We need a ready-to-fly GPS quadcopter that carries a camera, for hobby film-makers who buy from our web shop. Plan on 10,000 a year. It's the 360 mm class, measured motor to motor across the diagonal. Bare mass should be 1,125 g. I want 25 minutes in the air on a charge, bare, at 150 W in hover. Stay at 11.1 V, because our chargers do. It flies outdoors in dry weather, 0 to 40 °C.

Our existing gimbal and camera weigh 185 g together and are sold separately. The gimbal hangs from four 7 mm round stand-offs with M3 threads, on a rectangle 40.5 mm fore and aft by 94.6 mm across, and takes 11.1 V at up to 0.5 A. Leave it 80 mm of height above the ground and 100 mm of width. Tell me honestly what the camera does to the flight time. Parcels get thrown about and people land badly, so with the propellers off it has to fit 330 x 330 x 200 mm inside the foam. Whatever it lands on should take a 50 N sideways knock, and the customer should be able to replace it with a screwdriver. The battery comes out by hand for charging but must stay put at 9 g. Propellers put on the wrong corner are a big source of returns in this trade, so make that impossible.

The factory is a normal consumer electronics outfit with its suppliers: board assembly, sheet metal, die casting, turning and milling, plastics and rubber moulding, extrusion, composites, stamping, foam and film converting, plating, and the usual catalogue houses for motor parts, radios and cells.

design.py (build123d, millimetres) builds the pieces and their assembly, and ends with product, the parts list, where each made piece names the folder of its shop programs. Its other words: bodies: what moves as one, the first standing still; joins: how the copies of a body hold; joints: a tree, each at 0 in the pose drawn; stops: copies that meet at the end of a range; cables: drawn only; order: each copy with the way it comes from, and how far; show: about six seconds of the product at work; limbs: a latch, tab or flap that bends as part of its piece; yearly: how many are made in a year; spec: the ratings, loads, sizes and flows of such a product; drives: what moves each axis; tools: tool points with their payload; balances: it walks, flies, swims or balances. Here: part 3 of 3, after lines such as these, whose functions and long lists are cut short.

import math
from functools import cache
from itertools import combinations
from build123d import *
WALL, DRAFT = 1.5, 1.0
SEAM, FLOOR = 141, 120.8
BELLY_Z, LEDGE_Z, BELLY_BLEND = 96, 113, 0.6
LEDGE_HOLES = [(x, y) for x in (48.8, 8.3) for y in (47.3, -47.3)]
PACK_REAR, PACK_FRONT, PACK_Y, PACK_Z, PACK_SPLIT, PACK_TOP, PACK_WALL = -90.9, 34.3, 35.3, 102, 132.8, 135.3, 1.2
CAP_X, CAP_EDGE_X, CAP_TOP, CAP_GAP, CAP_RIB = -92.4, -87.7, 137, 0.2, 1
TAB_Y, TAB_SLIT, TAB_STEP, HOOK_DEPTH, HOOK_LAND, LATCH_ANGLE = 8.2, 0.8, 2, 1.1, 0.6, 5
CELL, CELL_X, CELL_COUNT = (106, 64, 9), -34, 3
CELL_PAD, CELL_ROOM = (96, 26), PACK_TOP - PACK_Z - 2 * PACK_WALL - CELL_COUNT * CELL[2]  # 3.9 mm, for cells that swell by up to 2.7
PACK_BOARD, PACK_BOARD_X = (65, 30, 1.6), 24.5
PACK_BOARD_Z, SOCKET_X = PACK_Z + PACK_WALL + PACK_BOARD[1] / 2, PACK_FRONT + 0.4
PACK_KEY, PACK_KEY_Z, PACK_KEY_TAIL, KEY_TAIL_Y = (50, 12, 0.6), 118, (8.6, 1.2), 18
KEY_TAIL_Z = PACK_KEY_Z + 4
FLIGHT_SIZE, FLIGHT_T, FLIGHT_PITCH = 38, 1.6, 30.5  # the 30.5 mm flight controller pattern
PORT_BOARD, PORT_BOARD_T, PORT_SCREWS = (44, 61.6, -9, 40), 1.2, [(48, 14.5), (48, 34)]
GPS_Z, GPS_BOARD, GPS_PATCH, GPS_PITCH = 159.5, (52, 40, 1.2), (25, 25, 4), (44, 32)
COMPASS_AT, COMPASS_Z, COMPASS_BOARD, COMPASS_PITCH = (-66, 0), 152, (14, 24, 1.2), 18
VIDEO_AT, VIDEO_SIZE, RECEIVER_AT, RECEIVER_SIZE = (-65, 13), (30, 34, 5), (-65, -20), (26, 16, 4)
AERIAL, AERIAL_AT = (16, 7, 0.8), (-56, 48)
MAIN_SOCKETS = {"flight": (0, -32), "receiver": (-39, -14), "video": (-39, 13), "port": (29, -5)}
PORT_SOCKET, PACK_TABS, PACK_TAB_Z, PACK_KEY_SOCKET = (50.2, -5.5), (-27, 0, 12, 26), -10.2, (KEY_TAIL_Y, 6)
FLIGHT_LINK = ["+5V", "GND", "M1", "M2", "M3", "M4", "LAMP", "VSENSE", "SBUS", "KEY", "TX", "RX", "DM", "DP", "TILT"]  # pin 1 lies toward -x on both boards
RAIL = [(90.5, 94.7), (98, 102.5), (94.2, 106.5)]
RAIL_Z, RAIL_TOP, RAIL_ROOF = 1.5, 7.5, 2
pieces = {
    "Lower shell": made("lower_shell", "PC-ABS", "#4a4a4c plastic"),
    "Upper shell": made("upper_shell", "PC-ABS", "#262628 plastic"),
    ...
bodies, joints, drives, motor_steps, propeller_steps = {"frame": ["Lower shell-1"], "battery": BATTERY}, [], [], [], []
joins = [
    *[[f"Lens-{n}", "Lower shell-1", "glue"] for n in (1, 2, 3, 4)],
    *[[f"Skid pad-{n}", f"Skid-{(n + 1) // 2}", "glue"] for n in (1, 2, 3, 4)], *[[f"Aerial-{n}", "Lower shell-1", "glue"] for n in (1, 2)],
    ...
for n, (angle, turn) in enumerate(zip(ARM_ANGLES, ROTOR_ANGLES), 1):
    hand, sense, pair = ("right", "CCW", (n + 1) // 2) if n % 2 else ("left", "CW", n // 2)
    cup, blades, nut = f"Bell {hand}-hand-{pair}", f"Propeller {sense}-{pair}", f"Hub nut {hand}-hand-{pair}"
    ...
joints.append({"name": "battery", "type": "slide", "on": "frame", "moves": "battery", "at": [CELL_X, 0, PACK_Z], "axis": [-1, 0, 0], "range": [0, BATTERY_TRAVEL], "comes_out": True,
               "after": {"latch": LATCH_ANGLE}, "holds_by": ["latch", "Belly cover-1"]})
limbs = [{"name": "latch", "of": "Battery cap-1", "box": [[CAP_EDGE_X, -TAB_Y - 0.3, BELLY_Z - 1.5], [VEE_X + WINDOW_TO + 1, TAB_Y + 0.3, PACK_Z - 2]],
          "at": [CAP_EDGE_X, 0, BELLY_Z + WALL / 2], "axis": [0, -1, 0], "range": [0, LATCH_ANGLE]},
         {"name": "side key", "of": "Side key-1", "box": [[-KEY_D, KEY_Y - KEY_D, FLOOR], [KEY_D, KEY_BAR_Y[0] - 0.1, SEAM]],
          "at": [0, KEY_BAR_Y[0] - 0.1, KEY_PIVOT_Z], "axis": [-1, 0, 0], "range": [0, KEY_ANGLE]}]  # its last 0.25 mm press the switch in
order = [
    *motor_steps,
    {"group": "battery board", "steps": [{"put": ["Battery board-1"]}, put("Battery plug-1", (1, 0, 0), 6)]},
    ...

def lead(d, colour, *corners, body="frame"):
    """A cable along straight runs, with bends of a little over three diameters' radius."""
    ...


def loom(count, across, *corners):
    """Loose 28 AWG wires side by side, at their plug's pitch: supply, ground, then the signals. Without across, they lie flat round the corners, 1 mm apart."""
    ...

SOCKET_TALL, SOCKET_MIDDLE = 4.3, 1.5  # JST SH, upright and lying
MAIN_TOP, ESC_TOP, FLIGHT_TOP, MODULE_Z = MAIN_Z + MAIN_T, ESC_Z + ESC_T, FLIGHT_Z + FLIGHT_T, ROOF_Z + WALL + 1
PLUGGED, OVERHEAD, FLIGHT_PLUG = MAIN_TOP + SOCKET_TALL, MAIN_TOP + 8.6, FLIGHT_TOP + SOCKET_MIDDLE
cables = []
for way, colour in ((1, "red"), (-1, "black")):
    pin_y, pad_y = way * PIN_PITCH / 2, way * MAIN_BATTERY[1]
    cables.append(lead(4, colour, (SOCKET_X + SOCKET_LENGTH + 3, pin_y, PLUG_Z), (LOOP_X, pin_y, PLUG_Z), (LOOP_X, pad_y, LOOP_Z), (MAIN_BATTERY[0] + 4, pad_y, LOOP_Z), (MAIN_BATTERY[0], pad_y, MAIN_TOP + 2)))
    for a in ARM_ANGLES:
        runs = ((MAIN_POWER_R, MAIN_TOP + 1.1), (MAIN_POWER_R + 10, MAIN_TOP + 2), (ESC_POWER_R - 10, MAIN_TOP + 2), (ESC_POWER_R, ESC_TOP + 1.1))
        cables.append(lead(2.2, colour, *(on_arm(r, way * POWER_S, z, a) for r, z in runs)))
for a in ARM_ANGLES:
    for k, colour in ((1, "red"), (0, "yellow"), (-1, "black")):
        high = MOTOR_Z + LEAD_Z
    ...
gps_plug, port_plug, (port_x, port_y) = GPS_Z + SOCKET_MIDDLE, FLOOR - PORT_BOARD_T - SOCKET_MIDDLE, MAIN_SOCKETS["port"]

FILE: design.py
cables += [
    *loom(len(FLIGHT_LINK), (1, 0, 0), (0, -FLIGHT_SIZE / 2, FLIGHT_PLUG), (*MAIN_SOCKETS["flight"], FLIGHT_PLUG), (*MAIN_SOCKETS["flight"], PLUGGED)),
    # Service loops: the GPS lead runs round the left of the flight controller and back, the compass lead round the right
    *loom(5, None, (GPS_BOARD[0] / 2, 0, gps_plug), (38, 0, gps_plug - 1), (38, 29, 158), (-9, 29, 155), (-9, 40, 154), (33, 40, 154), (33, 0, FLIGHT_PLUG + 1.5), (FLIGHT_SIZE / 2, 0, FLIGHT_PLUG)),
    *loom(4, None, (COMPASS_AT[0] + COMPASS_BOARD[0] / 2, 0, COMPASS_Z + SOCKET_MIDDLE), (-48, 0, 155), (-48, -38, 155), (-14, -38, 155), (-14, -26, 155), (-32, -26, 155), (-32, 0, FLIGHT_PLUG), (-FLIGHT_SIZE / 2, 0, FLIGHT_PLUG)),
    lead(2, "black", (PORT_SOCKET[0], PORT_BOARD[2], port_plug), (PORT_SOCKET[0], -22, port_plug), (PORT_SOCKET[0], -22, OVERHEAD + 3), (port_x, port_y, OVERHEAD + 3), (port_x, port_y, PLUGGED)),
]
for (x, y), (w, _, _), use, wires, pitch, way in ((VIDEO_AT, VIDEO_SIZE, "video", 5, 1, 1), (RECEIVER_AT, RECEIVER_SIZE, "receiver", 3, 1.25, -1)):
    plug, coax, foot = (x + w / 2 - 2.2, y), (x - w / 2 + 2, y), (AERIAL_AT[0] - 5, way * AERIAL_AT[1])
    cables += loom(wires, (0, pitch, 0), (*plug, MODULE_Z + 2.9), (*plug, OVERHEAD), (*MAIN_SOCKETS[use], OVERHEAD), (*MAIN_SOCKETS[use], PLUGGED))
    cables.append(lead(1.1, "grey", (*coax, MODULE_Z + 2), (*coax, SEAM + 3), (*foot, SEAM + 3), (*foot, FLOOR + WALL + AERIAL[2])))
cell_front, cell_rear, tab_z, key_z = CELL_X + CELL[0] / 2, CELL_X - CELL[0] / 2, PACK_BOARD_Z + PACK_TAB_Z, PACK_BOARD_Z + PACK_KEY_SOCKET[1]
for k in range(CELL_COUNT):
    z = PACK_Z + PACK_WALL + (k + 0.5) * CELL[2]
    for y in (PACK_TABS[k] + 1, PACK_TABS[k + 1] - 1):
        cables.append(lead(0.3, "grey", (cell_front, y, z), (cell_front + 1.5, y, z), (cell_front + 3.5, y, tab_z), (PACK_BOARD_X, y, tab_z), body="battery"))
tail_x, over_cells = PACK_BOARD_X - 1, PACK_TOP - PACK_WALL - CELL_ROOM / 2  # the key's tail: down into its socket, over the cells beside the pad, and a fold behind them

runs = ((tail_x, key_z + 4), (tail_x, over_cells), (cell_rear - 1, over_cells), (cell_rear - 1, PACK_Z + 3), (PACK_REAR + 0.8, PACK_Z + 3), (PACK_REAR + 0.8, KEY_TAIL_Z), (CAP_X + PACK_KEY[2] - 0.1, KEY_TAIL_Z))
cables.append(lead(0.3, "orange", *((x, KEY_TAIL_Y, z) for x, z in runs), body="battery"))


def spin(turns, seconds):
    """Diagonal rotors turn the same way; turns is one number for each pair."""
    return {"move": {f"rotor {n}": 360 * turns[(n + 1) % 2] * (1 if n % 2 else -1) for n in (1, 2, 3, 4)}, "seconds": seconds, "steady": True}


product = {
    "name": "GPS quadcopter, 360 mm",
    "yearly": 10000,
    "pieces": pieces,
    "bodies": bodies,
    "joins": joins,
    "joints": joints,
    "limbs": limbs,
    "stops": [{"joint": "latch", "at": LATCH_ANGLE, "between": ["latch", "Battery tray-1"]}],
    "drives": drives,
    # No gimbal is fitted. With its camera it is the payload: its bracket's four stand-offs enter the ledge's wells and screw into the M3 inserts
    # in place of the belly screws, while hooks and pins keep the cover on.
    "tools": [{"on": "Belly cover-1", "at": [(LEDGE_HOLES[0][0] + LEDGE_HOLES[2][0]) / 2, 0, BELLY_Z], "payload_kg": 0.185}],
    "balances": True,
    "cables": cables,
    "order": order,
    "show": [{"move": {"latch": LATCH_ANGLE}, "seconds": 0.3}, {"move": {"battery": 70}, "seconds": 0.7}, {"move": {"battery": 0}, "seconds": 0.7}, {"move": {"latch": 0}, "seconds": 0.2},
             {"light": True, "seconds": 0.4}, spin((1, 1), 1), spin((5, 5), 1.6), spin((11, 9), 1.6)],
    "spec": {"grams": 1125, "volts": 11.1, "watts": 150, "run_hours": 0.42,
             # Full thrust on each arm, a sideways knock on a skid, and the battery's weight at 9 g on its latch
             "loads": [*({"on": f"Motor base-{n}", "newtons": 8, "way": [0, 0, 1]} for n in (1, 2, 3, 4)),
                       {"on": "Skid-1", "newtons": 50, "way": [0, 1, 0], "at": [0, RAIL[0][1], RAIL_TOP / 2]}, {"on": "Battery cap-1", "newtons": 40, "way": [-1, 0, 0]}]},
}
